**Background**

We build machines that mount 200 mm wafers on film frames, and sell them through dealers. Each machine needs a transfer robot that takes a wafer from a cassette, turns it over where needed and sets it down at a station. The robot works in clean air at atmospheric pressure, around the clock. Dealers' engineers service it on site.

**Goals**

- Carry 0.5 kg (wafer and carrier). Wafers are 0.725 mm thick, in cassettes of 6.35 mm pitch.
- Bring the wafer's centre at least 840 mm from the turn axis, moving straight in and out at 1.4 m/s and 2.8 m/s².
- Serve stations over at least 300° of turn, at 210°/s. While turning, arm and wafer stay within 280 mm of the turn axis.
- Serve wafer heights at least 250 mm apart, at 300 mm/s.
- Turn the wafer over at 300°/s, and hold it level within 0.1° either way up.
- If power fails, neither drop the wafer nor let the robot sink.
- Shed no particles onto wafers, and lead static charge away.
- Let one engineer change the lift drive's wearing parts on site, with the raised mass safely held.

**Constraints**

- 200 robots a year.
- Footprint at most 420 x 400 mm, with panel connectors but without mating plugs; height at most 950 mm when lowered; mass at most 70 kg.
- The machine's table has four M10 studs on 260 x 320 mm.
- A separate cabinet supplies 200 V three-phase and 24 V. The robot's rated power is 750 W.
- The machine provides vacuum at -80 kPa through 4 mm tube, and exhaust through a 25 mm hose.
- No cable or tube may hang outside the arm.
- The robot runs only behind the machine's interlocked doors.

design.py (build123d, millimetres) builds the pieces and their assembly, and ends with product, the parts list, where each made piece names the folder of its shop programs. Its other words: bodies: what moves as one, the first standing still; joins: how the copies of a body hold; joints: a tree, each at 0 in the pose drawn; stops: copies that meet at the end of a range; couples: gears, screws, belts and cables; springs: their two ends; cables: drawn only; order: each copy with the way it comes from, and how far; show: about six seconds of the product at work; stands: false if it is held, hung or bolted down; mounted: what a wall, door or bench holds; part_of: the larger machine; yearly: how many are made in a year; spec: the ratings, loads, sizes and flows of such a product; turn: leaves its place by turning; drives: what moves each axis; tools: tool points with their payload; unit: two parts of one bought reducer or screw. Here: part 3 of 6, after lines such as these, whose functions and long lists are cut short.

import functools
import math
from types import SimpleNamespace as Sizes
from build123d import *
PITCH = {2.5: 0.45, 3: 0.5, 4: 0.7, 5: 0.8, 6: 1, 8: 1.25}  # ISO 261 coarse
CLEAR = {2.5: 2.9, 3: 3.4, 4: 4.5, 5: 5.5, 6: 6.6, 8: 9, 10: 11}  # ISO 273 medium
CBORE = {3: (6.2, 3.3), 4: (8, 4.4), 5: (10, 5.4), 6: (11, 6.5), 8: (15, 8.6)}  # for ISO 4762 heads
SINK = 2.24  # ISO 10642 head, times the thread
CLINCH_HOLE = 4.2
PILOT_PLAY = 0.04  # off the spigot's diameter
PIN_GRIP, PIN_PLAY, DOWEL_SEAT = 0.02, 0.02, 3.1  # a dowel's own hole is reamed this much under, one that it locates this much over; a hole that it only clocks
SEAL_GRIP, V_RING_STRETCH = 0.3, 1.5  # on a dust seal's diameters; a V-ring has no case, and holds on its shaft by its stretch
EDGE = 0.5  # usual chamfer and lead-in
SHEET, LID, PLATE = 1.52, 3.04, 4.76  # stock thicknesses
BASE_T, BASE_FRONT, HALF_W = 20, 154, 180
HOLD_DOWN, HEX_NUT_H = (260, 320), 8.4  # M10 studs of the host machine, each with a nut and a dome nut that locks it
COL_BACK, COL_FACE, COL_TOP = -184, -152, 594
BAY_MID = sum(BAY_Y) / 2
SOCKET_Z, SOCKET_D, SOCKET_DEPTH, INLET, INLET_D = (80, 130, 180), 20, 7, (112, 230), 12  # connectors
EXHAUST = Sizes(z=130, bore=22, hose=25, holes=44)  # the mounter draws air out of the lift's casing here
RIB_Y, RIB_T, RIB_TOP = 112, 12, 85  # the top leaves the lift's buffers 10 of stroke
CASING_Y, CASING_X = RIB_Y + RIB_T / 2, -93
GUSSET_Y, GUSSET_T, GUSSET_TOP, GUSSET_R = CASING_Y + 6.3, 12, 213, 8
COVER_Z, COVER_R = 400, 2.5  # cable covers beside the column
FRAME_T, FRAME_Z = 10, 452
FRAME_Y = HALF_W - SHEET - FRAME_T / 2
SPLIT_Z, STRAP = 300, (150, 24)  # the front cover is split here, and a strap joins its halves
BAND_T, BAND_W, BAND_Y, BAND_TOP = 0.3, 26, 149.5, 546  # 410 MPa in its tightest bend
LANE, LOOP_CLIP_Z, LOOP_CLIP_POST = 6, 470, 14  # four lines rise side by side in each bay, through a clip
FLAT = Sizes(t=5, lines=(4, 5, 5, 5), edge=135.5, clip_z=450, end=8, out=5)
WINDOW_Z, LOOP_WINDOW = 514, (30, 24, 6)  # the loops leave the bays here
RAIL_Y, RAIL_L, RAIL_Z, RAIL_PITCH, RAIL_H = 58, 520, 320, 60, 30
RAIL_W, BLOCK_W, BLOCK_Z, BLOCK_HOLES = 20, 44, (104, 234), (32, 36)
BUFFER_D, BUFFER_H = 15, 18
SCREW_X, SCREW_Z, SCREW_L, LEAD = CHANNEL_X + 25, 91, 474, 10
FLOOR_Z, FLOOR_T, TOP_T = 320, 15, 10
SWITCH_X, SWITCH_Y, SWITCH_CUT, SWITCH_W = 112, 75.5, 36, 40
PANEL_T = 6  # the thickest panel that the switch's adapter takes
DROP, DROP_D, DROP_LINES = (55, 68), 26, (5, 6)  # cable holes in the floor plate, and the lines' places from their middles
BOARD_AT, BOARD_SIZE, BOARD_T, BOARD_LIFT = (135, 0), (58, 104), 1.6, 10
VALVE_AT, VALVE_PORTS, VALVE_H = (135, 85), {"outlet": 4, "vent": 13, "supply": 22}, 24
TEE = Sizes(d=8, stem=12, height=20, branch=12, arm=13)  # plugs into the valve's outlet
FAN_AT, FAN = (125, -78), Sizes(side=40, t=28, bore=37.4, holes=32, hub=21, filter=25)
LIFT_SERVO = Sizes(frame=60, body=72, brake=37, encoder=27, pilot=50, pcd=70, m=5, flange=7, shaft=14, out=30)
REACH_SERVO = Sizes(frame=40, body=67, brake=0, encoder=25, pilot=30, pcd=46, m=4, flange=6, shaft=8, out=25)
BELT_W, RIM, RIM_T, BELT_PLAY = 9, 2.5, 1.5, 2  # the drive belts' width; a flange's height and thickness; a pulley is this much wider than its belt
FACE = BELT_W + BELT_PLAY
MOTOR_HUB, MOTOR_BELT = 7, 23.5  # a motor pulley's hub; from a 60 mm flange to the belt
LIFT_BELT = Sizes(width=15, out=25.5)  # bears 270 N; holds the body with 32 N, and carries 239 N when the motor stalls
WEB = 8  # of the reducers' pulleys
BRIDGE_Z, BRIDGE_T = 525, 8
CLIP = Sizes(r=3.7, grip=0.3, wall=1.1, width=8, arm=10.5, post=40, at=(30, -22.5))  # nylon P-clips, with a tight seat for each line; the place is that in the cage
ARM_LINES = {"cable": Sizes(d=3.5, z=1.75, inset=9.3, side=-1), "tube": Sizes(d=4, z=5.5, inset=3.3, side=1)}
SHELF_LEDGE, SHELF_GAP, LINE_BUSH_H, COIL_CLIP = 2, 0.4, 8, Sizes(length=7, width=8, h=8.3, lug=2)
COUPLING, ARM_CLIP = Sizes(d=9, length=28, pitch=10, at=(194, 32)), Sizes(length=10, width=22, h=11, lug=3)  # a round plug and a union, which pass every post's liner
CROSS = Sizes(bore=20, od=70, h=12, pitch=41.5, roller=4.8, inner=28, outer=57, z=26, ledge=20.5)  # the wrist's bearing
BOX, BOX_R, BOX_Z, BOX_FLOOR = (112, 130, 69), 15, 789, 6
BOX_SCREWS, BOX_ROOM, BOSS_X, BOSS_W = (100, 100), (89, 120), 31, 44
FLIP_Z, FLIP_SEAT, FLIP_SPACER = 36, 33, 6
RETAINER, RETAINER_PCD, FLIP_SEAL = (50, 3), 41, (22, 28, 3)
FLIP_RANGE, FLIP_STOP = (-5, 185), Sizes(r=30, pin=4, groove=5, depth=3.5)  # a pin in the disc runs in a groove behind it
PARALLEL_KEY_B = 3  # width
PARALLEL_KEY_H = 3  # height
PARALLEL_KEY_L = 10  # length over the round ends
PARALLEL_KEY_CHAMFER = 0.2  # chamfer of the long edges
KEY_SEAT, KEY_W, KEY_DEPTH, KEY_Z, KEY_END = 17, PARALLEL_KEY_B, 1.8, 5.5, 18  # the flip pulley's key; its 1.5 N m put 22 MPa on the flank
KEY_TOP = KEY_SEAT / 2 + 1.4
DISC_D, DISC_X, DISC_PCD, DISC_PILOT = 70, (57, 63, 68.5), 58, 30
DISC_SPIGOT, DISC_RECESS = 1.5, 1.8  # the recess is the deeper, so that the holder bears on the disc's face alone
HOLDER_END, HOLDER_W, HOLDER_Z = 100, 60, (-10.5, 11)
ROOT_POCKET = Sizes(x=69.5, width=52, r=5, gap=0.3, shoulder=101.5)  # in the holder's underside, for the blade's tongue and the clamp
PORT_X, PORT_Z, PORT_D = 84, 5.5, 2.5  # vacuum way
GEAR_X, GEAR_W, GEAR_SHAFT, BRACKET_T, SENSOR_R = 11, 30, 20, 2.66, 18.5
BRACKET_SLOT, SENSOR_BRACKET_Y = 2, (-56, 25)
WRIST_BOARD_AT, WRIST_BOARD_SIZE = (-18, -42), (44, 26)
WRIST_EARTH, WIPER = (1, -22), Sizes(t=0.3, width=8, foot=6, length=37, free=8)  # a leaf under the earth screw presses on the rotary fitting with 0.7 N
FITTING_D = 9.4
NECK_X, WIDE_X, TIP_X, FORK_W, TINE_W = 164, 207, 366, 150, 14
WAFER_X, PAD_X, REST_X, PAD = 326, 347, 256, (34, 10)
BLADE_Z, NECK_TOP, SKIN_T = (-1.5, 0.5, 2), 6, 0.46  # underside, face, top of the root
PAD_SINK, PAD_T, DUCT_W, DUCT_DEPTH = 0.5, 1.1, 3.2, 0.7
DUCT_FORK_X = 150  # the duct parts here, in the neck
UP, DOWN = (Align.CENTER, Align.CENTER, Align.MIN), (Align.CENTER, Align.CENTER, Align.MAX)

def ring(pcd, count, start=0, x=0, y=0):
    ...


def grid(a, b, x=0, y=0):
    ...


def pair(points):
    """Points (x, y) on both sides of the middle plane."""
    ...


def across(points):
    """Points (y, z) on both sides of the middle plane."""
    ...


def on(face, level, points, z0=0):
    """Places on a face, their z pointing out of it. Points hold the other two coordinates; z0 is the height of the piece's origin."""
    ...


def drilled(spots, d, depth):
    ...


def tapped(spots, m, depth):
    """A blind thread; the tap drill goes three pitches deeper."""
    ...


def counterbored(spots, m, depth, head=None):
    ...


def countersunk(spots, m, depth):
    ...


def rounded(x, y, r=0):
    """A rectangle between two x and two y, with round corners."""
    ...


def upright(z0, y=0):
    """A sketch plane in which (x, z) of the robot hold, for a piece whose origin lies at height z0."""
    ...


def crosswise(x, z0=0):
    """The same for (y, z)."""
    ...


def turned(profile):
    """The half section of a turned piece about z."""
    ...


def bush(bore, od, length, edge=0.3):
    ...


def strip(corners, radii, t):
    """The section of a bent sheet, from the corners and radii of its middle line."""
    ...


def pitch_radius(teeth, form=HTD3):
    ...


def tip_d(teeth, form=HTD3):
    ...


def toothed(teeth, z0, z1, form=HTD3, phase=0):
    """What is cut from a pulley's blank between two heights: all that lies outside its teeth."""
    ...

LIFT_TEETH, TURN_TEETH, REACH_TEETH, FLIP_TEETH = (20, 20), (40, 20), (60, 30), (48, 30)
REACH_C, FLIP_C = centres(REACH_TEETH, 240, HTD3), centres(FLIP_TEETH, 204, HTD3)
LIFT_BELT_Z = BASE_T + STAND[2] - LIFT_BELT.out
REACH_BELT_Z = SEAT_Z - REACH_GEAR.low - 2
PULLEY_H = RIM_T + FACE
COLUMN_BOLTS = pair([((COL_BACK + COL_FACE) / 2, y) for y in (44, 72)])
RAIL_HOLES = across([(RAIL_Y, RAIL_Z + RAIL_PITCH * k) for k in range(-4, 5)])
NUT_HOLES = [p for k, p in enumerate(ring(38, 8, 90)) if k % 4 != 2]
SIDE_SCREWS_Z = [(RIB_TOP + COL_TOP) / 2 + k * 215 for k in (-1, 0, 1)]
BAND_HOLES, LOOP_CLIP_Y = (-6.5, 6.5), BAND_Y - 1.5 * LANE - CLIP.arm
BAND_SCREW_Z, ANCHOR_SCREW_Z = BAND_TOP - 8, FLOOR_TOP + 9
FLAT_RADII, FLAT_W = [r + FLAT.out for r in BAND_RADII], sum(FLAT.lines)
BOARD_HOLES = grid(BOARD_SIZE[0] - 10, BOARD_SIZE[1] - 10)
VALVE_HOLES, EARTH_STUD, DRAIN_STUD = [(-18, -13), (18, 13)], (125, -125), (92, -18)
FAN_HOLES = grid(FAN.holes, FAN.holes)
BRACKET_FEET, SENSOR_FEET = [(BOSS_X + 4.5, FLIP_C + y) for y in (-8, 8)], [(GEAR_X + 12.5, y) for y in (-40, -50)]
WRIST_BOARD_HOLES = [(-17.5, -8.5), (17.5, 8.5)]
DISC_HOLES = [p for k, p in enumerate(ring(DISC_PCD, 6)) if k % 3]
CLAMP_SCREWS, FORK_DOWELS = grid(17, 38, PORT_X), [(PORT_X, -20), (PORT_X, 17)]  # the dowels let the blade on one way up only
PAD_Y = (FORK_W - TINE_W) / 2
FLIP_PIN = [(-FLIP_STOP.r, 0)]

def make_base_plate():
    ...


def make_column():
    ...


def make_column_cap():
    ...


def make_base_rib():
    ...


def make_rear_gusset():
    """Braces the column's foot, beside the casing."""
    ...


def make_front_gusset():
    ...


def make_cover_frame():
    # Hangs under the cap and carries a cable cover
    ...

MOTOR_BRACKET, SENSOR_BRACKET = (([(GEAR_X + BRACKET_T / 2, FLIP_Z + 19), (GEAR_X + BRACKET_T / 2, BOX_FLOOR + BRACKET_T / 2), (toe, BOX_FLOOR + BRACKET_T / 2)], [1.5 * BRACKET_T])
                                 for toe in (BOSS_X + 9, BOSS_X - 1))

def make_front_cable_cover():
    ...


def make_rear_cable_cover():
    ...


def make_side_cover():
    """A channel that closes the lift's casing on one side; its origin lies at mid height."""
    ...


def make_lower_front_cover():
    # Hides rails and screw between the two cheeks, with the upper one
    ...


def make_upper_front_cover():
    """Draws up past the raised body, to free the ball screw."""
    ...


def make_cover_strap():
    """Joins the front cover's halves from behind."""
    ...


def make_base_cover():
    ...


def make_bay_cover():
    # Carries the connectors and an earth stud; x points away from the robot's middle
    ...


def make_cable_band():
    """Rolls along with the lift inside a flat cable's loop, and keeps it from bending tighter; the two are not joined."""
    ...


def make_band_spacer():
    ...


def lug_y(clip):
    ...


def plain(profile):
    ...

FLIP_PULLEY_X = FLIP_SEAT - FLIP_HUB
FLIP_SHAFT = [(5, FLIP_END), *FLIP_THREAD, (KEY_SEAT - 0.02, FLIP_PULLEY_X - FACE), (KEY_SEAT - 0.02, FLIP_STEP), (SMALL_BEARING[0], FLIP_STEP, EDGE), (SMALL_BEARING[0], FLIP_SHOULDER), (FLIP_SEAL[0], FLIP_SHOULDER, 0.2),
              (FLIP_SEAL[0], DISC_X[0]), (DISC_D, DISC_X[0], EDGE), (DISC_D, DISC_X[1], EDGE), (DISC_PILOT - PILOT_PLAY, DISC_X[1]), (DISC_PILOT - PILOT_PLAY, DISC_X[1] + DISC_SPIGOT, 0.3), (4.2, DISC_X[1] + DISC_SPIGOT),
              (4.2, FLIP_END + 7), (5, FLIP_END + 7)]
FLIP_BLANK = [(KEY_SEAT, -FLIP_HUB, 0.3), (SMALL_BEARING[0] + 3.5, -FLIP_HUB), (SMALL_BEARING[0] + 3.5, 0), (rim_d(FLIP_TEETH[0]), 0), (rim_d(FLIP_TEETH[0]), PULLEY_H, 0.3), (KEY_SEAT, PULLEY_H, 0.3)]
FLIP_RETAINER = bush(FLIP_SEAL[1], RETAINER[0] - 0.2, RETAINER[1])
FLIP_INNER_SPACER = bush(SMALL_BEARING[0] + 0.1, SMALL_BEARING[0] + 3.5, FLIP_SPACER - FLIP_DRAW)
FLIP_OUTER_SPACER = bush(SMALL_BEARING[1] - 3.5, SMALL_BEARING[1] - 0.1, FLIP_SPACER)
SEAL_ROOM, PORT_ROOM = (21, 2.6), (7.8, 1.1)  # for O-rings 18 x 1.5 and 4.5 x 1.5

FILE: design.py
def key_floor(z):
    return Plane((KEY_SEAT / 2 - KEY_DEPTH, 0, z), x_dir=(0, 0, 1), z_dir=(1, 0, 0))


def keyway(z):
    """The key's bed, on the +x side."""
    with BuildSketch(key_floor(z)) as bed:
        SlotOverall(PARALLEL_KEY_L, KEY_W)
    return bed.sketch


def make_flip_shaft():
    with BuildPart() as shaft:
        revolve(turned(FLIP_SHAFT), Axis.Z)
        extrude(keyway(FLIP_PULLEY_X - KEY_Z), KEY_W, mode=Mode.SUBTRACT)
        drilled(on("+Z", DISC_X[1], DISC_HOLES), 3, DISC_X[1] - DISC_X[0])
        drilled(on("+Z", DISC_X[1], FLIP_PIN), FLIP_STOP.pin - PIN_GRIP, DISC_X[1] - DISC_X[0])
    return shaft.part


def make_flip_pulley():
    """Slides onto its shaft and into the belt's loop teeth first; the flange follows."""
    with BuildPart() as pulley:
        revolve(turned(FLIP_BLANK), Axis.Z)
        extrude(*toothed(FLIP_TEETH[0], 0, FACE), mode=Mode.SUBTRACT)
        extrude(rounded((0, KEY_TOP), (-KEY_W / 2, KEY_W / 2)), PULLEY_H, both=True, mode=Mode.SUBTRACT)
        drilled(on("+Z", PULLEY_H, [(-SENSOR_R, 0)]), 3 - PIN_GRIP, PULLEY_H)  # the sensors' target pin
    return pulley.part


def make_flip_retainer():
    with BuildPart() as disc:
        revolve(turned(FLIP_RETAINER), Axis.Z)
        countersunk(on("+Z", RETAINER[1], ring(RETAINER_PCD, 4, 45)), 3, RETAINER[1])
    return disc.part


def make_flip_inner_spacer():
    return plain(FLIP_INNER_SPACER)


def make_flip_outer_spacer():
    return plain(FLIP_OUTER_SPACER)


GEAR_HOLES, SENSOR_HOLES = ring(26, 4, 45, FLIP_C, FLIP_Z), across([(SENSOR_R, FLIP_Z)])


def make_motor_bracket():
    # Carries the flip motor; slots tighten the belt
    with BuildPart() as bracket:
        extrude(upright(0, FLIP_C) * strip(*MOTOR_BRACKET, BRACKET_T), GEAR_W / 2, both=True)
        drilled(on("-X", GEAR_X, [(FLIP_C, FLIP_Z)]), 18.2, BRACKET_T)
        drilled(on("-X", GEAR_X, GEAR_HOLES), CLEAR[2.5], BRACKET_T)
        with BuildSketch(Plane.XY.offset(BOX_FLOOR)):
            with Locations(*BRACKET_FEET):
                SlotCenterToCenter(BRACKET_SLOT, CLEAR[3], rotation=90)
        extrude(amount=BRACKET_T, mode=Mode.SUBTRACT)
    return bracket.part


def make_sensor_bracket():
    # Carries both flip sensors, and goes in over the lock nut once the belt is on
    with BuildPart() as bracket:
        extrude(upright(0, SENSOR_BRACKET_Y[1]) * strip(*SENSOR_BRACKET, BRACKET_T), SENSOR_BRACKET_Y[1] - SENSOR_BRACKET_Y[0], dir=(0, -1, 0))
        with BuildSketch(crosswise(0)):
            add(rounded((-13.5, 13.5), (0, FLIP_Z + 13.5), 6))
            add(rounded((-27, 27), (0, FLIP_Z - 8)))
        extrude(amount=BOSS_X, mode=Mode.SUBTRACT)
        drilled(on("-X", GEAR_X, SENSOR_HOLES), 4.3, BRACKET_T)
        drilled(on("-Z", BOX_FLOOR, SENSOR_FEET), CLEAR[3], BRACKET_T)
    return bracket.part


def wiper_path():
    """From under the earth screw, up along the tangent to the rotary fitting's underside."""
    knee = Vector(WRIST_EARTH[1] + WIPER.foot, BOX_FLOOR + WIPER.t / 2)
    to_axis = Vector(0, FLIP_Z) - knee
    tip = knee + to_axis.normalized().rotate(Axis.Z, -math.degrees(math.asin((FITTING_D + WIPER.t) / 2 / to_axis.length))) * WIPER.length
    return [(WRIST_EARTH[1] - WIPER.foot, knee.Y), (knee.X, knee.Y), (tip.X, tip.Y)], [4.5 * WIPER.t]


def make_earth_wiper():
    # Leads the fork's charge past the greased flip bearings
    with BuildPart() as leaf:
        extrude(crosswise(WRIST_EARTH[0]) * strip(*wiper_path(), WIPER.t), WIPER.width / 2, both=True)
        drilled(on("-Z", BOX_FLOOR, [WRIST_EARTH]), CLEAR[4], WIPER.t)
    return leaf.part


# ---- Fork: the origin lies on the flip axis, over the wrist axis ----
HOLDER_BLANK = [(DISC_PILOT, DISC_X[1]), (DISC_D, DISC_X[1], EDGE), (DISC_D, DISC_X[2], EDGE), (DISC_D - 4, DISC_X[2]), (DISC_D - 4, HOLDER_END), (0, HOLDER_END), (0, DISC_X[1] + SEAL_ROOM[1]),
                (SEAL_ROOM[0], DISC_X[1] + SEAL_ROOM[1]), (SEAL_ROOM[0], DISC_X[1] + DISC_RECESS), (DISC_PILOT, DISC_X[1] + DISC_RECESS)]


def root_outline(end, gap=ROOT_POCKET.gap):
    """The holder's pocket, drawn in by a gap."""
    with BuildSketch() as plan:
        add(rounded((ROOT_POCKET.x + gap, end), (gap - ROOT_POCKET.width / 2, ROOT_POCKET.width / 2 - gap)))
        fillet(plan.vertices().group_by(Axis.X)[0], ROOT_POCKET.r)
    return plan.sketch


def make_fork_holder():
    with BuildPart() as holder:
        revolve(crosswise(0) * turned(HOLDER_BLANK), Axis.X)
        with BuildSketch(crosswise(DISC_X[2])):  # all but the block that the blade is clamped in
            Circle(DISC_D / 2)
            add(rounded((-HOLDER_W / 2, HOLDER_W / 2), HOLDER_Z), mode=Mode.SUBTRACT)
        extrude(amount=HOLDER_END, mode=Mode.SUBTRACT)
        extrude(Pos(0, 0, HOLDER_Z[0]) * root_outline(HOLDER_END, 0), BLADE_Z[2] - HOLDER_Z[0], mode=Mode.SUBTRACT)
        drilled(on("-X", DISC_X[1], DISC_HOLES), CLEAR[3], DISC_X[2] - DISC_X[1])
        drilled(on("-X", DISC_X[1], [(0, PORT_Z)]), PORT_D, PORT_X - DISC_X[1] + 7)
        drilled(on("-Z", BLADE_Z[2], [(PORT_X, 0)]), PORT_D, PORT_Z - BLADE_Z[2])
        drilled(on("-Z", BLADE_Z[2], [(PORT_X, 0)]), *PORT_ROOM)
        tapped(on("-Z", BLADE_Z[2], CLAMP_SCREWS), 3, 5.5)
        drilled(on("-Z", BLADE_Z[2], FORK_DOWELS), 4 - PIN_GRIP, 6)
    return holder.part


CLAMP_T = BLADE_Z[0] - SKIN_T - HOLDER_Z[0]


def make_fork_clamp():
    with BuildPart() as clamp:
        extrude(root_outline(HOLDER_END), CLAMP_T)
        counterbored(on("-Z", 0, CLAMP_SCREWS), 3, CLAMP_T)
    return clamp.part


def fork_outline():
    root, wide = HOLDER_W / 2, FORK_W / 2
    with BuildSketch() as plan:
        half = [(ROOT_POCKET.shoulder, root), (NECK_X, root), (WIDE_X, wide), (TIP_X - TINE_W / 2, wide)]
        Polygon(*[(x, -y) for x, y in half], *half[::-1], align=None)
        fillet(plan.vertices().filter_by(lambda v: abs(v.X - NECK_X) < 0.01), 20)
        add(root_outline(NECK_X))
        fillet(plan.vertices().filter_by(lambda v: abs(v.X - ROOT_POCKET.shoulder) < 0.01 and abs(v.Y) < root - 1), 2)
        with Locations((WAFER_X + 100, 0)):  # the mouth
            SlotCenterToCenter(200, FORK_W - 2 * TINE_W, mode=Mode.SUBTRACT)
        with Locations(*pair([(TIP_X - TINE_W / 2, PAD_Y)])):
            Circle(TINE_W / 2)
    return plan.sketch


def ducts():
    # Vacuum ducts in the blade's underside, from the root's port to the three pads
    arm = [(PORT_X, 0), (DUCT_FORK_X, 0), (225, 50), (REST_X + 6, 50), (300, PAD_Y), (PAD_X, PAD_Y)]
    runs = [arm[:2], *([(x, s * y) for x, y in arm[1:]] for s in (-1, 1)), [arm[3], (REST_X + 6, 22), (REST_X + 1, 8), (REST_X, 0)]]
    with BuildSketch() as plan:
        for run in runs:
            for a, b in zip(run, run[1:]):
                SlotCenterPoint(((a[0] + b[0]) / 2, (a[1] + b[1]) / 2), b, DUCT_W)
    return plan.sketch


PADS = pair([(PAD_X, PAD_Y)])

def make_fork_blade():
    low, face, root = BLADE_Z
    with BuildPart() as blade:
        extrude(Pos(0, 0, low) * fork_outline(), NECK_TOP - low)
        for ends in ((0, ROOT_POCKET.shoulder + 0.5), (NECK_X, TIP_X + 1)):  # only the neck keeps this thickness
            extrude(Pos(0, 0, root) * rounded(ends, (-FORK_W, FORK_W)), NECK_TOP - root, mode=Mode.SUBTRACT)
        extrude(Pos(0, 0, face) * rounded((WIDE_X + 1, TIP_X + 1), (-FORK_W, FORK_W)), root - face, mode=Mode.SUBTRACT)
        extrude(Pos(0, 0, low) * ducts(), DUCT_DEPTH, mode=Mode.SUBTRACT)
        with BuildSketch(Plane.XY.offset(face - PAD_SINK)):  # beds of the pads
            with Locations(*PADS):
                SlotOverall(PAD[0] + 0.1, PAD[1] + 0.1)
            with Locations((REST_X, 0)):
                SlotOverall(PAD[0] + 0.1, PAD[1] + 0.1, rotation=90)
        extrude(amount=PAD_SINK, mode=Mode.SUBTRACT)
        drilled(on("+Z", root, [(PORT_X, 0)]), PORT_D, root - low)
        drilled(on("+Z", root, PADS + [(REST_X, 0)]), 1.5, root - low)
        drilled(on("+Z", root, CLAMP_SCREWS), CLEAR[3], root - low)
        drilled(on("+Z", root, FORK_DOWELS[:1]), 4 + PIN_PLAY, root - low)  # a ground hole and a close slot: 0.1 at the wafer's centre
        with BuildSketch(Plane.XY.offset(low)):
            with Locations(FORK_DOWELS[1]):
                SlotCenterToCenter(1, 4 + PIN_PLAY, rotation=90)
        extrude(amount=root - low, mode=Mode.SUBTRACT)
    return blade.part


def make_fork_skin():
    # Closes the ducts
    with BuildPart() as skin:
        extrude(fork_outline(), SKIN_T)
        drilled(on("+Z", SKIN_T, CLAMP_SCREWS), CLEAR[3], SKIN_T)
        drilled(on("+Z", SKIN_T, FORK_DOWELS), 4.4, SKIN_T)
    return skin.part


def make_fork_pad():
    # The pads are of static-dissipative rubber, bonded with conductive glue. At a friction of 0.5 their 50 N hold 0.5 kg on edge five times over
    with BuildPart() as pad:
        with BuildSketch():
            SlotOverall(*PAD)
        extrude(amount=PAD_T)
        with BuildSketch(Plane.XY.offset(PAD_T)):
            SlotOverall(PAD[0] - 3, PAD[1] - 3)
        extrude(amount=-0.3, mode=Mode.SUBTRACT)
        Hole(0.75)
    return pad.part


def bare_board(size, holes):
    with BuildPart() as board:
        extrude(rounded(*((-s / 2, s / 2) for s in size), 2), BOARD_T)
        drilled(on("+Z", BOARD_T, holes), 3.2, BOARD_T)
    return board.part


def make_body_board():
    return bare_board(BOARD_SIZE, BOARD_HOLES)


def make_wrist_board():
    return bare_board(WRIST_BOARD_SIZE, WRIST_BOARD_HOLES)


# ---- Standard parts and bought units ----
HEADS = {2.5: (4.5, 2), 3: (5.5, 2.5), 4: (7, 3), 5: (8.5, 4), 6: (10, 5), 8: (13, 6)}  # ISO 4762: head, key


def hexagon(across_flats, z0, height, mode=Mode.ADD):
    with BuildSketch(Plane.XY.offset(z0)) as plan:
        RegularPolygon(across_flats / 2, 6, major_radius=False)
    extrude(plan.sketch, height, mode=mode)


@functools.cache
def make_screw(name):
    """ISO 4762 cap, ISO 7380 button, ISO 10642 countersunk or ISO 4026 set screw, as in "ISO4762 M4x12"."""
    standard, size = name.split(" M")
    m, length = map(float, size.split("x"))
    head, key = HEADS[m]
    top, small_key = {"ISO4762": m, "ISO7380": 0.55 * m}.get(standard, 0), {2.5: 1.5, 3: 2, 4: 2.5}.get(m, key)
    crown = {"ISO4762": [(m, 0), (head, 0), (head, m, 0.1 * m)], "ISO7380": [(m, 0), (1.9 * m, 0), (1.9 * m, 0.1 * m), (1.5 * m, 0.36 * m), (0.85 * m, top)],
             "ISO10642": [(m, (1 - SINK) * m / 2), (SINK * m, 0)], "ISO4026": [(m, 0)]}[standard]
    with BuildPart() as screw:
        revolve(turned([(0, -length), (m, -length, 0.1 * m), *crown, (0, top)]), Axis.Z)
        hexagon({"ISO4762": key, "ISO4026": m / 2}.get(standard, small_key), top, -0.45 * m, Mode.SUBTRACT)
    return screw.part


def make_dowel(d, length):
    return plain([(0, 0), (d, 0, 0.3), (d, length, 0.3), (0, length)])


def make_washer(bore, od, t):
    return plain([(bore, 0), (od, 0), (od, t), (bore, t)])


def make_cable_clip(lines):
    span = (len(lines) - 1) * LANE
    with BuildPart() as clip:
        with BuildSketch(upright(0)):
            add(rounded((-4, CLIP.arm), (0, 2 * CLIP.wall)))
            with Locations((CLIP.arm + span / 2, CLIP.r)):
                SlotCenterToCenter(span, 2 * CLIP.r)
            for k, d in enumerate(lines):
                with Locations((CLIP.arm + k * LANE, CLIP.r)):
                    Circle((d - CLIP.grip) / 2, mode=Mode.SUBTRACT)
        extrude(amount=CLIP.width / 2, both=True)
        drilled(on("+Z", 2 * CLIP.wall, [(0, 0)]), CLEAR[3], 2 * CLIP.wall)
    return clip.part


def make_flat_clip():
    middle, span = FLAT.edge + FLAT_W / 2 - LOOP_CLIP_Y, FLAT_W - FLAT.t
    with BuildPart() as clip:
        with BuildSketch(upright(0)):
            add(rounded((-4, middle - span / 2), (0, 2 * CLIP.wall)))
            with Locations((middle, CLIP.r)):
                SlotCenterToCenter(span, 2 * CLIP.r)
                SlotCenterToCenter(span, FLAT.t - CLIP.grip, mode=Mode.SUBTRACT)
        extrude(amount=CLIP.width / 2, both=True)
        drilled(on("+Z", 2 * CLIP.wall, [(0, 0)]), CLEAR[3], 2 * CLIP.wall)
    return clip.part


def make_window_grommet(wall):
    def grown(by):
        return rounded(*((-s / 2 - by, s / 2 + by) for s in LOOP_WINDOW[:2]), LOOP_WINDOW[2] + by)

    with BuildPart() as grommet:
        extrude(grown(0), wall)
        extrude(grown(1.5), -2)
        extrude(Pos(0, 0, wall) * grown(1.5), 2)
        extrude(grown(-2), 2 * wall, both=True, mode=Mode.SUBTRACT)
    return grommet.part


def make_grommet(hole, wall):
    lip = hole + 3
    return plain([(hole - 4, -2, EDGE), (lip, -2, 1), (lip, 0), (hole, 0), (hole, wall), (lip, wall), (lip, wall + 2, 1), (hole - 4, wall + 2, EDGE)])


def make_floor_grommet():
    """Its membrane closes round two motor cables, and round the arm's cable and tube."""
    x, y = DROP_LINES
    with BuildPart() as grommet:
        add(make_grommet(DROP_D, FLOOR_T))
        Cylinder(DROP_D / 2 - 1, 2, align=UP)
        for spot, d in (((-x, -y), 5), ((x, -y), 5), ((-x, y), ARM_LINES["tube"].d), ((x, y), ARM_LINES["cable"].d)):
            drilled(on("+Z", 2, [spot]), d, 2)
    return grommet.part


def make_lip_seal(d, od, width):
    """Its open side lies at z = 0."""
    return plain([(od - 2, 0), (od + SEAL_GRIP, 0, 0.3), (od + SEAL_GRIP, width), (d + 1.2, width), (d - SEAL_GRIP, width / 2 + 0.3), (d - SEAL_GRIP, width / 2),
                  (d + 1.2, width / 2), (d + 2.4, width - 1), (od - 2, width - 1)])


def make_v_ring(d, height):
    """Grips a shaft; its lip lies on the face at z = 0."""
    return plain([(d - V_RING_STRETCH, 1.8), (d + 8, -SEAL_GRIP / 2), (d + 10, -SEAL_GRIP / 2), (d + 10, 0.6), (d + 3, 2), (d + 10, 2), (d + 10, height, 1), (d - V_RING_STRETCH, height)])


def make_stud():
    return plain([(0, -40), (10, -40, 1), (10, 0, 1), (0, 0)])


def make_hex_nut():
    with BuildPart() as nut:
        hexagon(16, 0, HEX_NUT_H)
        Hole(5)
    return nut.part


def make_dome_nut():
    with BuildPart() as nut:
        hexagon(16, 0, 8)
        Cylinder(7.6, 12.4, align=UP)
        with Locations((0, 0, 12.4)):
            Sphere(7.6)
        Cylinder(5, 12, align=UP, mode=Mode.SUBTRACT)
    return nut.part


def make_clinch_nut():
    return plain([(3, -0.9), (CLINCH_HOLE, -0.9), (CLINCH_HOLE, 0), (6.3, 0), (6.3, 1.5), (3, 1.5)])


def standoff_depth(length):
    return min(6, length - 1.5)


def make_standoff(length, stud):
    with BuildPart() as standoff:
        Cylinder(0.59 * 5.5, length, align=UP)
        chamfer(standoff.edges().filter_by(GeomType.CIRCLE), 0.08 * 5.5)
        with BuildSketch():
            RegularPolygon(5.5 / 2, 6, major_radius=False, rotation=30)
        extrude(amount=length, mode=Mode.INTERSECT)
        drilled(on("+Z", length, [(0, 0)]), 3, standoff_depth(length))
        Cylinder(1.5 - 0.65 * PITCH[3], 1.5 * PITCH[3], align=DOWN)  # undercut
        with Locations((0, 0, -1.5 * PITCH[3])):
            Cylinder(1.5, stud - 1.5 * PITCH[3], align=DOWN)
        chamfer(standoff.edges().group_by(Axis.Z)[0], 0.6 * PITCH[3])
    return standoff.part


def make_ring_terminal(m):
    t, barrel = 0.2 * m, 0.45 * m
    with BuildPart() as terminal:
        Cylinder(m, t, align=UP)
        extrude(rounded((0, 3 * m), (-barrel, barrel)), t)
        with Locations(*on("+X", 3 * m, [(0, barrel)])):
            Cylinder(barrel, 1.25 * m, align=DOWN)
            Cylinder(barrel / 2, 1.25 * m, align=DOWN, mode=Mode.SUBTRACT)
        Hole((m + 0.3) / 2)
    return terminal.part


def make_panel_nut(d, height=3):
    with BuildPart() as nut:
        hexagon(d + 3, 0, height)
        Hole(d / 2)
    return nut.part


def make_lock_nut(size):
    with BuildPart() as nut:
        revolve(turned(bush(*size, EDGE)), Axis.Z)
        with PolarLocations(size[1] / 2, 4):
            Box(4, 4, 3 * size[2], mode=Mode.SUBTRACT)
    return nut.part


def make_parallel_key_key():
    with BuildPart() as key:
        with BuildSketch():
            SlotOverall(PARALLEL_KEY_L, PARALLEL_KEY_B)
        extrude(amount=PARALLEL_KEY_H)
        chamfer(key.faces().sort_by(Axis.Z)[0].edges() + key.faces().sort_by(Axis.Z)[-1].edges(), PARALLEL_KEY_CHAMFER)
    return key.part


def make_buffer():
    return plain([(0, -5.5), (4, -5.5, 0.4), (4, 0), (BUFFER_D, 0), (BUFFER_D, BUFFER_H, 1), (0, BUFFER_H)])


def make_o_ring(bore, cord):
    with BuildPart() as seal:
        Torus((bore + cord) / 2, cord / 2)
    return seal.part


def race(size):
    return size[0] + 0.325 * (size[1] - size[0])


def make_inner_ring(size):
    return plain([(size[0], 0, 0.2), (race(size), 0), (race(size), size[2]), (size[0], size[2], 0.2)])


def make_outer_ring(size):
    """With its balls and both shields."""
    _, od, h = size
    lip, shield = race(size) + 0.2, od + size[0] - race(size)
    return plain([(lip, 0.3), (shield, 0.3), (shield, 0), (od, 0, 0.2), (od, h, 0.2), (shield, h), (shield, h - 0.3), (lip, h - 0.3)])


def track(size):
    """Across the corners of a crossed roller's track."""
    return 1.414 * size.roller


def make_cross_outer_ring(size):
    d, middle, way = size.pitch + 0.5, size.h / 2, track(size)
    with BuildPart() as outer:
        revolve(turned([(d, 0), (size.od, 0, 0.6), (size.od, size.h, 0.6), (d, size.h), (d, middle + way / 2), (d + way, middle), (d, middle - way / 2)]), Axis.Z)
        if size is CROSS:
            drilled(on("+Z", size.h, ring(size.outer, 6)), CLEAR[3], size.h)
            drilled(on("+Z", size.h, ring(size.outer, 6)), 6.5, CBORE[3][1])
    return outer.part


def make_cross_inner_ring(size):
    d, low, high = size.pitch - 0.5, (size.h - track(size)) / 2, (size.h + track(size)) / 2
    with BuildPart() as inner:
        revolve(turned([(size.bore, 0, 0.6), (d, 0), (d, low), (size.pitch, low), (size.pitch + track(size), size.h / 2), (size.pitch, high), (d, high), (d, size.h), (size.bore, size.h, 0.6)]), Axis.Z)
        if size is CROSS:
            drilled(on("+Z", size.h, ring(size.inner, 6)), 3, size.h)
    return inner.part


def rail_section(play):
    w, n, h = RAIL_W / 2 + play, 7.3 + play, 17.5
    half = [(w, -play), (w, 7.9), (n, 10.2), (n, 11.9), (w, 14), (w, 16.6 + play), (w - 0.9, h + play)]
    return Face(Wire.make_polygon([(x, y, 0) for y, x in half + [(-y, x) for y, x in half[::-1]]]))


def make_rail():
    with BuildPart() as rail:
        extrude(rail_section(0), RAIL_L / 2, both=True)
        spots = on("+X", 17.5, [(0, z) for y, z in RAIL_HOLES if y > 0], RAIL_Z)
        drilled(spots, 6, 17.5)
        drilled(spots, 9.5, 8.5)
    return rail.part


def make_rail_block():
    with BuildPart() as block:
        extrude(rounded((4.6, RAIL_H), (-BLOCK_W / 2, BLOCK_W / 2), 0.6), 25.25, both=True)
        extrude(rounded((4.6, RAIL_H - 1.3), (-21.3, 21.3), 1), 38.75, both=True)  # end caps
        extrude(rail_section(0.15), 40, both=True, mode=Mode.SUBTRACT)
        drilled(on("+X", RAIL_H, grid(*BLOCK_HOLES)), 5, 6)
    return block.part


def make_ball_screw():
    profile = [(0, -62), (10, -62, EDGE), (10, -36), (12, -36), (12, 0), (16, 0, 0.8), (16, SCREW_L, 0.8), (10, SCREW_L), (10, SCREW_L + 11, EDGE), (0, SCREW_L + 11)]
    return with_flats(profile, 10, LIFT_BELT_Z - hub_screw_z(LIFT_BELT.width) - SCREW_Z, (90, 180))


def make_ball_nut():
    with BuildPart() as nut:
        revolve(turned([(16.4, -10), (48, -10), (48, 0), (28, 0), (28, 47, 0.8), (16.4, 47)]), Axis.Z)
        Box(40, 48, 100, mode=Mode.INTERSECT)
        drilled(on("+Z", 0, NUT_HOLES), CLEAR[5], 10)
    return nut.part


def make_support(length, holes, bore):
    """Block of a BK12 or BF12 support unit, with the outer rings of its bearings."""
    with BuildPart() as block:
        extrude(rounded((-25, 7.5), (-30, 30)), length / 2, both=True)
        extrude(rounded((-25, 18), (-17, 17), 2), length / 2, both=True)
        Hole(bore / 2)
        counterbored(on("+X", 7.5, holes), 6, 32.5)
    return block.part


def make_fixed_support_sleeve():
    """Inner rings of the paired angular bearings, their collars and the lock nut."""
    return plain([(12, -35.5), (22, -35.5, EDGE), (22, -27.5), (19, -27.5), (19, 0), (12, 0)])


def make_servo_stator(servo):
    with BuildPart() as case:
        extrude(servo_section(servo, False), -servo.flange)
        extrude(servo_section(servo), -servo.body)
        Cylinder((servo.pilot - PILOT_PLAY) / 2, 3, align=UP)
        drilled(on("+Z", 0, ring(servo.pcd, 4, 45)), CLEAR[servo.m], servo.flange)
        drilled(on("+Z", 3, [(0, 0)]), servo.shaft + 0.4, servo.body + 3)
        drilled(on("+Z", -servo.flange - 4, [(0, 0)]), 0.5 * servo.frame + 0.6, servo.body - servo.flange - 10)
        with Locations(servo_plugs(servo)[0]):
            Box(16, 10, 14)
    return case.part


def servo_section(servo, relieved=True):
    with BuildSketch() as plan:
        RectangleRounded(servo.frame, servo.frame, 3)
        if relieved:
            with PolarLocations(servo.pcd / 2 + 4, 4, 45):
                Circle(servo.m + 4.2, mode=Mode.SUBTRACT)
    return plan.sketch


def servo_plugs(servo):
    """The middles of the power plug and the encoder plug."""
    return (0, -servo.frame / 2 - 5, 12 - servo.body), (0, servo.frame / 2 + 5, -servo.body - servo.brake - servo.encoder / 2)


def make_servo_rotor(servo):
    d, core = servo.shaft, 0.5 * servo.frame
    end = -servo.body - servo.brake - 8
    profile = [(0, end), (d, end), (d, 6.5 - servo.body), (core, 6.5 - servo.body), (core, -servo.flange - 4.5), (d, -servo.flange - 4.5), (d, servo.out, EDGE), (0, servo.out)]
    if servo is LIFT_SERVO:
        return with_flats(profile, d, hub_screw_z(LIFT_BELT.width) + LIFT_BELT.out)
    return with_flats(profile, d, hub_screw_z(BELT_W) + (REACH_BELT_Z - BRIDGE_Z if servo is REACH_SERVO else MOTOR_BELT))


def make_servo_brake(servo):
    with BuildPart() as brake:
        extrude(Pos(0, 0, -servo.body) * servo_section(servo), -servo.brake)
        drilled(on("+Z", -servo.body, [(0, 0)]), servo.shaft + 0.4, servo.brake)
    return brake.part


def make_servo_encoder(servo):
    z = -servo.body - servo.brake
    with BuildPart() as cap:
        extrude(Pos(0, 0, z) * servo_section(servo), -servo.encoder)
        drilled(on("+Z", z, [(0, 0)]), servo.shaft + 0.4, 9)
        with Locations(servo_plugs(servo)[1]):
            Box(16, 10, 14)
    return cap.part


def make_reducer_housing(gear):
    with BuildPart() as case:
        revolve(turned([(gear.shaft + 0.9, -gear.depth), (gear.body, -gear.depth, 0.8), (gear.body, 0), (gear.od, 0), (gear.od, gear.flange), (gear.body, gear.flange), (gear.body, gear.face - 1, 0.8),
                        (gear.out + 0.9, gear.face - 1), (gear.out + 0.9, 2), (gear.shaft + 0.9, 2)]), Axis.Z)
        drilled(on("+Z", gear.flange, ring(gear.pcd, 12, 15)), gear.m + 0.5, gear.flange)
    return case.part


def make_reducer_output(gear):
    with BuildPart() as disc:
        revolve(turned([(gear.shaft + 0.9, 2.3), (gear.out, 2.3), (gear.out, gear.face, 0.3), (gear.shaft + 5, gear.face), (gear.shaft + 5, gear.face - 1), (gear.shaft + 0.9, gear.face - 1)]), Axis.Z)
        drilled(on("+Z", gear.face, ring(gear.out_pcd, gear.out_n)), 4, 6)
    return disc.part


def make_reducer_input(gear):
    with BuildPart() as shaft:
        revolve(turned([(gear.bore, -gear.low), (gear.end, -gear.low, 0.3), (gear.end, -gear.depth - 0.4), (gear.shaft, -gear.depth - 0.4), (gear.shaft, gear.face - 1), (gear.bore, gear.face - 1)]), Axis.Z)
        drilled(on("-Z", -gear.low, ring(gear.end_pcd, 6)), 3, 4.5)
    return shaft.part


def flat_depth(d):
    return 1 if d >= 10 else 0.5


def with_flats(profile, d, z, sides=(0, 90)):
    """A shaft with two flats round height z, for a pulley's set screws."""
    with BuildPart() as shaft:
        revolve(turned(profile), Axis.Z)
        with Locations(*(Rot(0, 0, a) * Pos(d - flat_depth(d), 0, z) for a in sides)):
            Box(d, d, 7, mode=Mode.SUBTRACT)
    return shaft.part


def set_screw_spots(bore, z, length):
    return [Rot(0, 0, a) * on("+X", bore / 2 + length, [(0, z)])[0] for a in (0, 90)]


def hub_screw_z(width):
    return -(width + BELT_PLAY) / 2 - 1 - MOTOR_HUB / 2


def make_motor_pulley(teeth, form, bore, hub, width):
    """Flanged on both sides; z = 0 is the belt's middle."""
    half, flange = (width + BELT_PLAY) / 2, round(tip_d(teeth, form) + 4)
    back = [(bore, -half - 1 - MOTOR_HUB), (bore + 11, -half - 1 - MOTOR_HUB), (bore + 11, -half - 1)] if hub else [(bore, -half - 1)]
    with BuildPart() as pulley:
        revolve(turned([*back, (flange, -half - 1), (flange, half + 1), (bore, half + 1)]), Axis.Z)
        extrude(*toothed(teeth, -half, half, form), mode=Mode.SUBTRACT)
        wall = 7 if hub else (flange - bore) / 2
        drilled(set_screw_spots(bore, hub_screw_z(width) * hub, wall), 4 if hub else 3, wall + 0.5)
    return pulley.part


def make_belt(wheels, form, width=BELT_W):
    # Round wheels (x, y, pitch radius), anticlockwise; a negative radius is an idler on its back. Teeth that lie in a pulley's grooves are left off
    half, height, blend = form.groove / 2, form.groove / 2 + form.tip, form.tip * (1 - math.sqrt(0.5))
    flank = [(half + form.tip, 0), (half + blend, blend), (half, form.tip)]
    tooth, runs = [*((-u, v) for u, v in flank), (0, height), *flank[::-1]], []
    for (x0, y0, r0), (x1, y1, r1) in zip(wheels, wheels[1:] + wheels[:1]):
        runs.append(math.atan2(y1 - y0, x1 - x0) - math.asin((r1 - r0) / math.hypot(x1 - x0, y1 - y0)))

    def spot(wheel, heading, h):
        return Vector(wheel[0] + (wheel[2] + h) * math.sin(heading), wheel[1] - (wheel[2] + h) * math.cos(heading), -width / 2)

    def side(h, teeth):
        edges = []
        for k, heading in enumerate(runs):
            wheel, after, leaving = wheels[k], wheels[(k + 1) % len(wheels)], runs[(k + 1) % len(wheels)]
            a, b = spot(wheel, heading, h), spot(after, heading, h)
            along, inward, last = (b - a).normalized(), Vector(-math.sin(heading), math.cos(heading)), a
            start, end = (math.sqrt(2 * max(w[2], 0) * height) + form.pitch / 2 for w in (wheel, after))
            for n in range(int(((b - a).length - start - end) / form.pitch + 1) if teeth else 0):
                points = [a + along * (start + n * form.pitch + u) + inward * v for u, v in tooth]
                edges += [Edge.make_line(last, points[0]), *(Edge.make_three_point_arc(*points[i:i + 3]) for i in (0, 2, 4))]
                last = points[-1]
            edges.append(Edge.make_line(last, b))
            wrap = (leaving - heading) % math.tau - (math.tau if after[2] < 0 else 0)
            edges.append(Edge.make_three_point_arc(b, spot(after, heading + wrap / 2, h), spot(after, leaving, h)))
        return Wire(edges)

    with BuildPart() as belt:
        extrude(Face(side(form.back, False), [side(-form.land, True)]), width, dir=(0, 0, 1))
    return belt.part


def make_drive_belt(teeth, distance, form, width=BELT_W):
    return make_belt([(0, 0, pitch_radius(teeth[0], form)), (distance, 0, pitch_radius(teeth[1], form))], form, width)


def make_link_belt(link, belt):
    idler = (*belt.idler, -belt.roller.bearing[1] / 2 - belt.form.back)
    return make_belt([(0, 0, pitch_radius(belt.teeth[0], belt.form)), (link.length, 0, pitch_radius(belt.teeth[1], belt.form)), idler], belt.form, belt.width)


def make_flip_motor():
    """NEMA 11 stepping motor behind a strain wave gearhead."""
    with BuildPart() as motor:
        extrude(rounded(*[(-GEAR_W / 2, GEAR_W / 2)] * 2, 3), -22)
        extrude(Pos(0, 0, -22) * rounded((-14.1, 14.1), (-14.1, 14.1), 5), -31)
        Cylinder(9, 2, align=UP)
        with Locations((-15.5, 8, -47)):  # plug
            Box(3, 8, 8)
        drilled(on("+Z", 2, [(0, 0)]), 6.4, 20)
        drilled(on("+Z", 0, ring(26, 4, 45)), 2.5, 5)
    return motor.part


def make_flip_motor_shaft():
    # The gearhead's output; the rotor turns thirty times as fast inside the unit
    return with_flats([(0, -17), (6, -17), (6, GEAR_SHAFT, 0.3), (0, GEAR_SHAFT)], 6, FLIP_BELT_X - GEAR_X)


def make_proximity_sensor():
    return plain([(0, -22), (4, -22), (4, 0), (0, 0)])


def make_rotary_fitting():
    """The body, which is screwed into the shaft and turns with it; the tube's socket swivels inside."""
    with BuildPart() as fitting:
        hexagon(10, 0, 5)
        Cylinder(2.5, 4, align=DOWN)
        Cylinder(FITTING_D / 2, 16, align=UP)
        Hole(1.25)
        drilled(on("+Z", 16, [(0, 0)]), 4, 9)
    return fitting.part


def make_socket(*circles):
    """Round panel socket with a keyed insert and crimped contacts on circles (radius, count); the panel's face is z = 0."""
    with BuildPart() as socket:
        revolve(turned([(0, -SOCKET_DEPTH), (SOCKET_D, -SOCKET_DEPTH, EDGE), (SOCKET_D, 0), (SOCKET_D + 5, 0), (SOCKET_D + 5, 2.5), (SOCKET_D, 2.5), (SOCKET_D, 18, EDGE), (16, 18), (16, 10), (0, 10)]), Axis.Z)
        with Locations((0, 0, 10)):
            for circle in circles:
                with PolarLocations(*circle):
                    Cylinder(0.5, 6, align=UP)
            with Locations((8, 0)):
                Box(2, 2, 8, align=UP)
    return socket.part


INLET_BEND = 10  # from the panel's face to the tube that leaves behind it


def make_vacuum_inlet():
    with BuildPart() as union:
        revolve(turned([(0, -14), (10, -14, 1), (10, -7), (INLET_D, -7), (INLET_D, 0), (10, 0), (10, 11, EDGE), (4, 11), (4, -12), (0, -12)]), Axis.Z)
        hexagon(14, 0, 4)
        drilled(on("+Z", 11, [(0, 0)]), 4, 23)
        drilled(on("-Y", -5, [(0, -INLET_BEND)]), 4, 5)
    return union.part


def make_brake_button():
    """The button lies sunk in a guard ring."""
    return plain([(0, -7), (INLET_D, -7, EDGE), (INLET_D, 0), (18, 0), (18, 9, EDGE), (11, 9), (11, 2), (9, 2), (9, 5, 1), (0, 5)])


def make_exhaust_spigot():
    with BuildPart() as spigot:
        extrude(rounded((-EXHAUST.holes / 2 - 6, EXHAUST.holes / 2 + 6), (-16, 16), 6), 3)
        Cylinder(EXHAUST.hose / 2, 25, align=UP)
        Hole(EXHAUST.bore / 2)
        drilled(on("+Z", 3, ring(EXHAUST.holes, 2)), CLEAR[4], 3)
    return spigot.part


def make_valve():
    with BuildPart() as valve:
        extrude(rounded((-27, 27), (-17, 17), 2), 3)
        extrude(rounded((-27, 27), (-9, 9), 1), 15)
        extrude(rounded((-26, -3), (-7.5, 7.5), 2), 38)  # coil
        with Locations(*[(x, 0) for x in VALVE_PORTS.values()]):
            Cylinder(4, VALVE_H, align=UP)
        drilled(on("+Z", VALVE_H, [(x, 0) for x in VALVE_PORTS.values()]), 4, TEE.stem)
        drilled(on("+Z", 3, VALVE_HOLES), CLEAR[3], 3)
    return valve.part


def make_vacuum_tee():
    with BuildPart() as tee:
        Cylinder(2, TEE.stem, align=DOWN)
        Cylinder(TEE.d / 2, TEE.height, align=UP)
        with Locations(*on("+Y", 0, [(0, TEE.branch)])):
            Cylinder(TEE.d / 2 - 0.5, TEE.arm, align=UP)
        drilled(on("+Z", TEE.height, [(0, 0)]), 2.5, TEE.height + TEE.stem)
        drilled(on("+Y", TEE.arm, [(0, TEE.branch)]), 2, TEE.arm)
        drilled(on("+Z", TEE.height, [(0, 0)]) + on("+Y", TEE.arm, [(0, TEE.branch)]), 4, 6)
    return tee.part


def make_silencer():
    return plain([(2.5, -TEE.stem), (4, -TEE.stem, 0.3), (4, 0), (7, 0), (7, 14, 1), (0, 14), (0, 12), (2.5, 12)])


def fan_frame(height):
    with BuildPart() as frame:
        extrude(rounded(*[(-FAN.side / 2, FAN.side / 2)] * 2, 3), height)
        Hole(FAN.bore / 2)
        drilled(on("+Z", height, FAN_HOLES), CLEAR[3], height)
    return frame.part


def make_fan():
    with BuildPart() as fan:
        add(fan_frame(FAN.t))
        Cylinder(FAN.hub / 2, FAN.t, align=UP)
        with PolarLocations(0, 2, 0, 180):
            Box(FAN.side - 1, 2, 2, align=UP)
    return fan.part


def make_fan_filter():
    with BuildPart() as cassette:
        add(fan_frame(FAN.filter))
        with GridLocations(4, 0, 7, 1):
            Box(0.6, FAN.side - 1, FAN.filter, align=UP)
    return cassette.part


def make_coupling(bore):
    """A union, or a plugged pair of connectors."""
    return plain([(bore, 0), (COUPLING.d, 0, 1), (COUPLING.d, COUPLING.length, 1), (bore, COUPLING.length)])


def line_clip(clip, seats):
    """Has seats (y, z, diameter) along x, and a lug to the right."""
    with BuildPart() as body:
        extrude(rounded((-clip.length / 2, clip.length / 2), (-clip.width / 2, clip.width / 2), 1), clip.h)
        extrude(rounded((-3.5, 3.5), (0, lug_y(clip) - 3.5), 1), clip.lug)
        drilled(on("+Z", clip.lug, [(0, lug_y(clip))]), CLEAR[3], clip.lug)
        for y, z, d in seats:
            drilled(on("+X", clip.length / 2, [(y, z)]), d, clip.length)
    return body.part


def make_arm_clip():
    return line_clip(ARM_CLIP, [(line.side * COUPLING.pitch / 2, ARM_CLIP.h / 2, COUPLING.d - PILOT_PLAY) for line in ARM_LINES.values()])


def make_coil_clip():
    """A saddle, open toward the shelf."""
    with BuildPart() as clip:
        add(line_clip(COIL_CLIP, [(0, ARM_LINES["tube"].z, ARM_LINES["tube"].d - CLIP.grip)]))
        Box(COIL_CLIP.length, ARM_LINES["cable"].d - CLIP.grip, ARM_LINES["tube"].z, align=UP, mode=Mode.SUBTRACT)
    return clip.part


def make_line_bush(bore, lines):
    """Fits the liner of a post or pulley with this bore."""
    d = bore - 1 + CLIP.grip
    with BuildPart() as plug:
        revolve(turned([(0, 0), (d, 0, EDGE), (d, LINE_BUSH_H), (0, LINE_BUSH_H)]), Axis.Z)
        for line in lines.values():
            drilled(on("+Z", LINE_BUSH_H, [(line.inset - bore / 2, 0)]), line.d - CLIP.grip, LINE_BUSH_H)
    return plug.part


def panel_piece(width, height):
    """A square bezel with two barbed tongues that snap behind the top plate."""
    side = SWITCH_CUT / 2 - 0.2
    with BuildPart() as bezel:
        extrude(rounded((-width / 2, width / 2), (-width / 2, width / 2), 2.5), height)
        chamfer(bezel.edges().group_by(Axis.Z)[-1], 0.6)
        extrude(rounded((-side, side), (-side, side), 3.5), -2)
        with BuildSketch(Plane.XZ):
            for s in (-1, 1):
                add(Face(Wire.make_polygon([(s * x, z) for x, z in ((side - 1.1, 0), (side, 0), (side, -PANEL_T), (side + 0.7, -PANEL_T), (side - 0.1, -PANEL_T - 3), (side - 1.1, -PANEL_T - 3))][::-s])))
        extrude(amount=4, both=True)
    return bezel.part


def make_switch_blank():
    return panel_piece(SWITCH_W + 3, 7)


def make_switch_adapter():
    with BuildPart() as adapter:
        add(panel_piece(SWITCH_W, 6))
        Box(30, 30, 20, mode=Mode.SUBTRACT)
        with Locations(*[(0, s * SWITCH_W / 2, 1) for s in (-1, 1)]):  # for the window's catches
            Box(16, 1.2, 2, mode=Mode.SUBTRACT)
    return adapter.part


def make_pressure_switch():
    with BuildPart() as switch:
        extrude(Pos(0, 0, 5) * rounded((-15, 15), (-15, 15)), -30)
        extrude(Pos(0, 0, 5) * rounded((-9, 4), (-12.5, 12.5), 1), -0.5, mode=Mode.SUBTRACT)  # display
        with Locations(*[(9.5, y, 5) for y in (-8.5, 0, 8.5)]):  # keys
            Box(5, 6, 0.8, align=UP)
        with Locations((0, 0, -25)):
            Cylinder(4.5, 12, align=DOWN)
        drilled(on("-Z", -37, [(0, 0)]), 4, 10)
    return switch.part


def make_switch_window():
    half = SWITCH_W / 2
    with BuildPart() as window:
        extrude(Pos(0, 0, 6) * rounded((-half, half), (-half - 1, half + 1), 2.5), 1)
        with BuildSketch(Plane.YZ):  # catches
            for s in (-1, 1):
                add(Face(Wire.make_polygon([(s * y, z) for y, z in ((half, 0.4), (half + 0.8, 0.4), (half + 0.8, 6), (half, 6), (half, 2), (half - 0.35, 2))][::s])))
        extrude(amount=7, both=True)
        with Locations(*on("+X", -15, [(-half - 2, 5)]), *on("+X", 9, [(-half - 2, 5)])):  # knuckles
            Cylinder(2, 6, align=UP)
    return window.part


# ---- Every piece: its maker, what it is, and its copies as (body, place) ----
PIECES = {}
ALU, SHEET_ALU, HARD = "aluminium 6061-T6", "aluminium 5052-H32", "aluminium 7075-T6"


def made(name, maker, copies, material=ALU, finish="aluminium", **more):
    PIECES[name] = Sizes(maker=maker, copies=copies, entry={"folder": name.lower().replace(" ", "_"), "material": material, "finish": finish, **more})


def bought(name, sold_as, maker, copies, **more):
    PIECES[name] = Sizes(maker=maker, copies=copies, entry={"bought": sold_as, **more})


def screws(name, sold_as, copies):
    bought(name, sold_as, lambda: make_screw(sold_as), copies, finish="stainless steel")


def dowels(name, d, length, copies):
    bought(name, f"ISO2338 {d}x{length}", lambda: make_dowel(d, length), copies)


def sleeve(name, bore, od, length, copies):
    """Its bore is some 3% under the pin that it is pushed onto."""
    bought(name, f"urethane bumper sleeve {bore} x {od} x {length}, 90 Shore A", lambda: plain(bush(round(0.97 * bore, 1), od, length, EDGE)), copies,
           material="rubber", finish="#c8902a plastic", grams=round((od ** 2 - bore ** 2) * length / 1060, 1))


def at(body, *places, within=Location()):
    return [(body, within * place) for place in places]


def threads(spots, d, depth, pitch=None, male=False):
    return [{"male": male, "d": d, "pitch": pitch or PITCH[d], "from": list(s.position), "to": list((s * Pos(0, 0, -depth)).position)} for s in spots]


def axial(z):
    return on("+Z", z, [(0, 0)])


def ball_bearing(name, sold_as, size, inner, outer):
    bought(f"{name} inner ring", sold_as, lambda: make_inner_ring(size), inner)
    bought(f"{name} outer ring", sold_as, lambda: make_outer_ring(size), outer)


def servo_motor(name, sold_as, servo, place, body, grams):
    bought(f"{name} motor stator", sold_as, lambda: make_servo_stator(servo), at(body, place), material="steel", finish="dark grey paint", grams=grams[0])
    bought(f"{name} motor rotor", sold_as, lambda: make_servo_rotor(servo), at(f"{name.lower()} rotor", place), material="steel", finish="bright steel", grams=grams[1])
    bought(f"{name} motor encoder", sold_as, lambda: make_servo_encoder(servo), at(body, place), material="PBT-GF30", finish="black plastic", grams=grams[2])
    if servo.brake:
        bought(f"{name} motor brake", sold_as, lambda: make_servo_brake(servo), at(body, place), material="steel", finish="grey steel", grams=grams[3])
    screws(f"{name} motor screw", f"ISO4762 M{servo.m}x{16 if servo.m == 5 else 20}", at(body, *on("-Z", -servo.flange, ring(servo.pcd, 4, 45)), within=place))


def reducer(name, sold_as, gear, z, fixed, moving, grams):
    steel = {"material": "alloy steel", "finish": "bright steel"}
    bought(f"{name} reducer housing", sold_as, lambda: make_reducer_housing(gear), at(fixed, Pos(0, 0, z)), material="alloy steel", finish="grey steel", grams=grams[0])
    bought(f"{name} reducer output", sold_as, lambda: make_reducer_output(gear), at(moving, Pos(0, 0, z)), **steel, grams=grams[1], threads=threads(on("+Z", gear.face, ring(gear.out_pcd, gear.out_n)), 4, 6))
    bought(f"{name} reducer input", sold_as, lambda: make_reducer_input(gear), at(f"{name.lower()} input", Pos(0, 0, z)), **steel, grams=grams[2], threads=threads(on("-Z", -gear.low, ring(gear.end_pcd, 6)), 3, 4.5))
    screws(f"{name} reducer screw", f"ISO4762 M{gear.m}x{4 * gear.m + 4}", at(fixed, *on("+Z", z + gear.flange, ring(gear.pcd, 12, 15))))
    screws(f"{name} pulley screw", "ISO4762 M3x12", at(f"{name.lower()} input", *on("-Z", z - gear.low - WEB, ring(gear.end_pcd, 6))))


def stock_pulley(name, teeth, form, bore, body, place, grams, hub=True, width=BELT_W):
    m, length = 4 if hub else 3, 6
    spots = set_screw_spots(bore - 2 * flat_depth(bore), hub_screw_z(width) * hub, length)
    bought(name, f"flanged zero-gap timing pulley HTD {form.pitch}M, {teeth} teeth, {width + BELT_PLAY} wide, bore {bore}", lambda: make_motor_pulley(teeth, form, bore, hub, width), at(body, place),
           material="aluminium 6061", finish="aluminium", grams=grams, threads=threads(spots, m, length - flat_depth(bore)))
    screws(f"{name} set screw", f"ISO4026 M{m}x{length}", at(body, *spots, within=place))


def timing_belt(name, length, form, maker, body, place, width=BELT_W):
    bought(name, f"timing belt round-tooth {form.pitch} mm, {width} wide, low-dust polyurethane with aramid cord, endless, {length} long, {length // form.pitch} teeth", maker, at(body, place),
           material="rubber", finish="black rubber", grams=round(length * form.pitch * width / 1350, 1), flexible=True)


def lip_seal(name, d, od, width, copies):
    bought(name, f"low-friction rotary dust lip seal {d} x {od} x {width}, FKM", lambda: make_lip_seal(d, od, width), copies, material="rubber FKM", finish="black rubber", grams=round((od ** 2 - d ** 2) * width / 1200, 1))


def liner(name, od, length, copies):
    """Keeps the cables off a bore's metal."""
    bought(name, f"PTFE tube {od} x 0.5, {length:.0f} long", lambda: make_washer(od - 1, od + 0.1, length), copies, material="PTFE", finish="white plastic", grams=round(0.0033 * od * length, 1))


OVER = Rot(0, 180, 0)  # upside down
SIDES = (-1, 1)

# Base and column
made("Base plate", make_base_plate, at("frame", Pos()))
made("Column", make_column, at("frame", Pos(0, 0, BASE_T)))
made("Column cap", make_column_cap, at("frame", Pos(0, 0, COL_TOP)))
made("Base rib", make_base_rib, at("frame", *(Pos(0, s * RIB_Y, BASE_T) for s in SIDES)))
made("Front gusset", make_front_gusset, at("frame", Pos(0, -GUSSET_Y, BASE_T)))
made("Rear gusset", make_rear_gusset, at("frame", Pos(0, GUSSET_Y, BASE_T)))

made("Cover frame", make_cover_frame, at("frame", *(Pos(0, s * FRAME_Y, FRAME_Z) for s in SIDES)))
made("Front cable cover", make_front_cable_cover, at("frame", Pos(0, 0, COVER_Z)), SHEET_ALU)
made("Rear cable cover", make_rear_cable_cover, at("frame", Pos(0, 0, COVER_Z)), SHEET_ALU)
made("Side cover", make_side_cover, at("frame", *(Pos(0, s * CASING_Y, SIDE_SCREWS_Z[1]) * Rot(90 - 90 * s, 0, 0) for s in SIDES)), SHEET_ALU)
made("Lower front cover", make_lower_front_cover, at("frame", Pos(0, 0, BASE_T)), SHEET_ALU)
made("Upper front cover", make_upper_front_cover, at("frame", Pos(0, 0, SPLIT_Z)), SHEET_ALU)
made("Cover strap", make_cover_strap, at("frame", Pos(CASING_X - 2 * SHEET, 0, SPLIT_Z)), SHEET_ALU)
made("Base cover", make_base_cover, at("frame", Pos(0, 0, BASE_T)), SHEET_ALU)
made("Bay cover", make_bay_cover, at("frame", *(Location(Plane((COL_BACK - SHEET * (s > 0), s * BAY_MID, 0), x_dir=(0, s, 0), z_dir=(s, 0, 0))) for s in SIDES)), SHEET_ALU)
made("Cable band", make_cable_band, at("frame", *(Pos(0, s * BAND_Y) for s in SIDES)), "stainless spring steel 301", "stainless steel", flexible=True)
made("Band spacer", make_band_spacer, at("frame", *on("+X", COL_FACE, across([(BAND_Y, BAND_SCREW_Z)]))))
bought("Hold-down stud", "ROD M10x40", make_stud, at("frame", *on("+Z", BASE_T + 20, grid(*HOLD_DOWN))), finish="stainless steel", hosted=True)
bought("Hold-down washer", "ISO7089 M10", lambda: make_washer(10.5, 20, 2), at("frame", *on("+Z", BASE_T, grid(*HOLD_DOWN))), finish="stainless steel")
bought("Hold-down nut", "ISO4032 M10", make_hex_nut, at("frame", *on("+Z", BASE_T + 2, grid(*HOLD_DOWN))), finish="stainless steel")
bought("Dome nut", "DIN1587 M10", make_dome_nut, at("frame", *on("+Z", BASE_T + 2 + HEX_NUT_H, grid(*HOLD_DOWN))), finish="stainless steel")
screws("Column bolt", "ISO4762 M8x30", at("frame", *on("-Z", CBORE[8][1], COLUMN_BOLTS)))
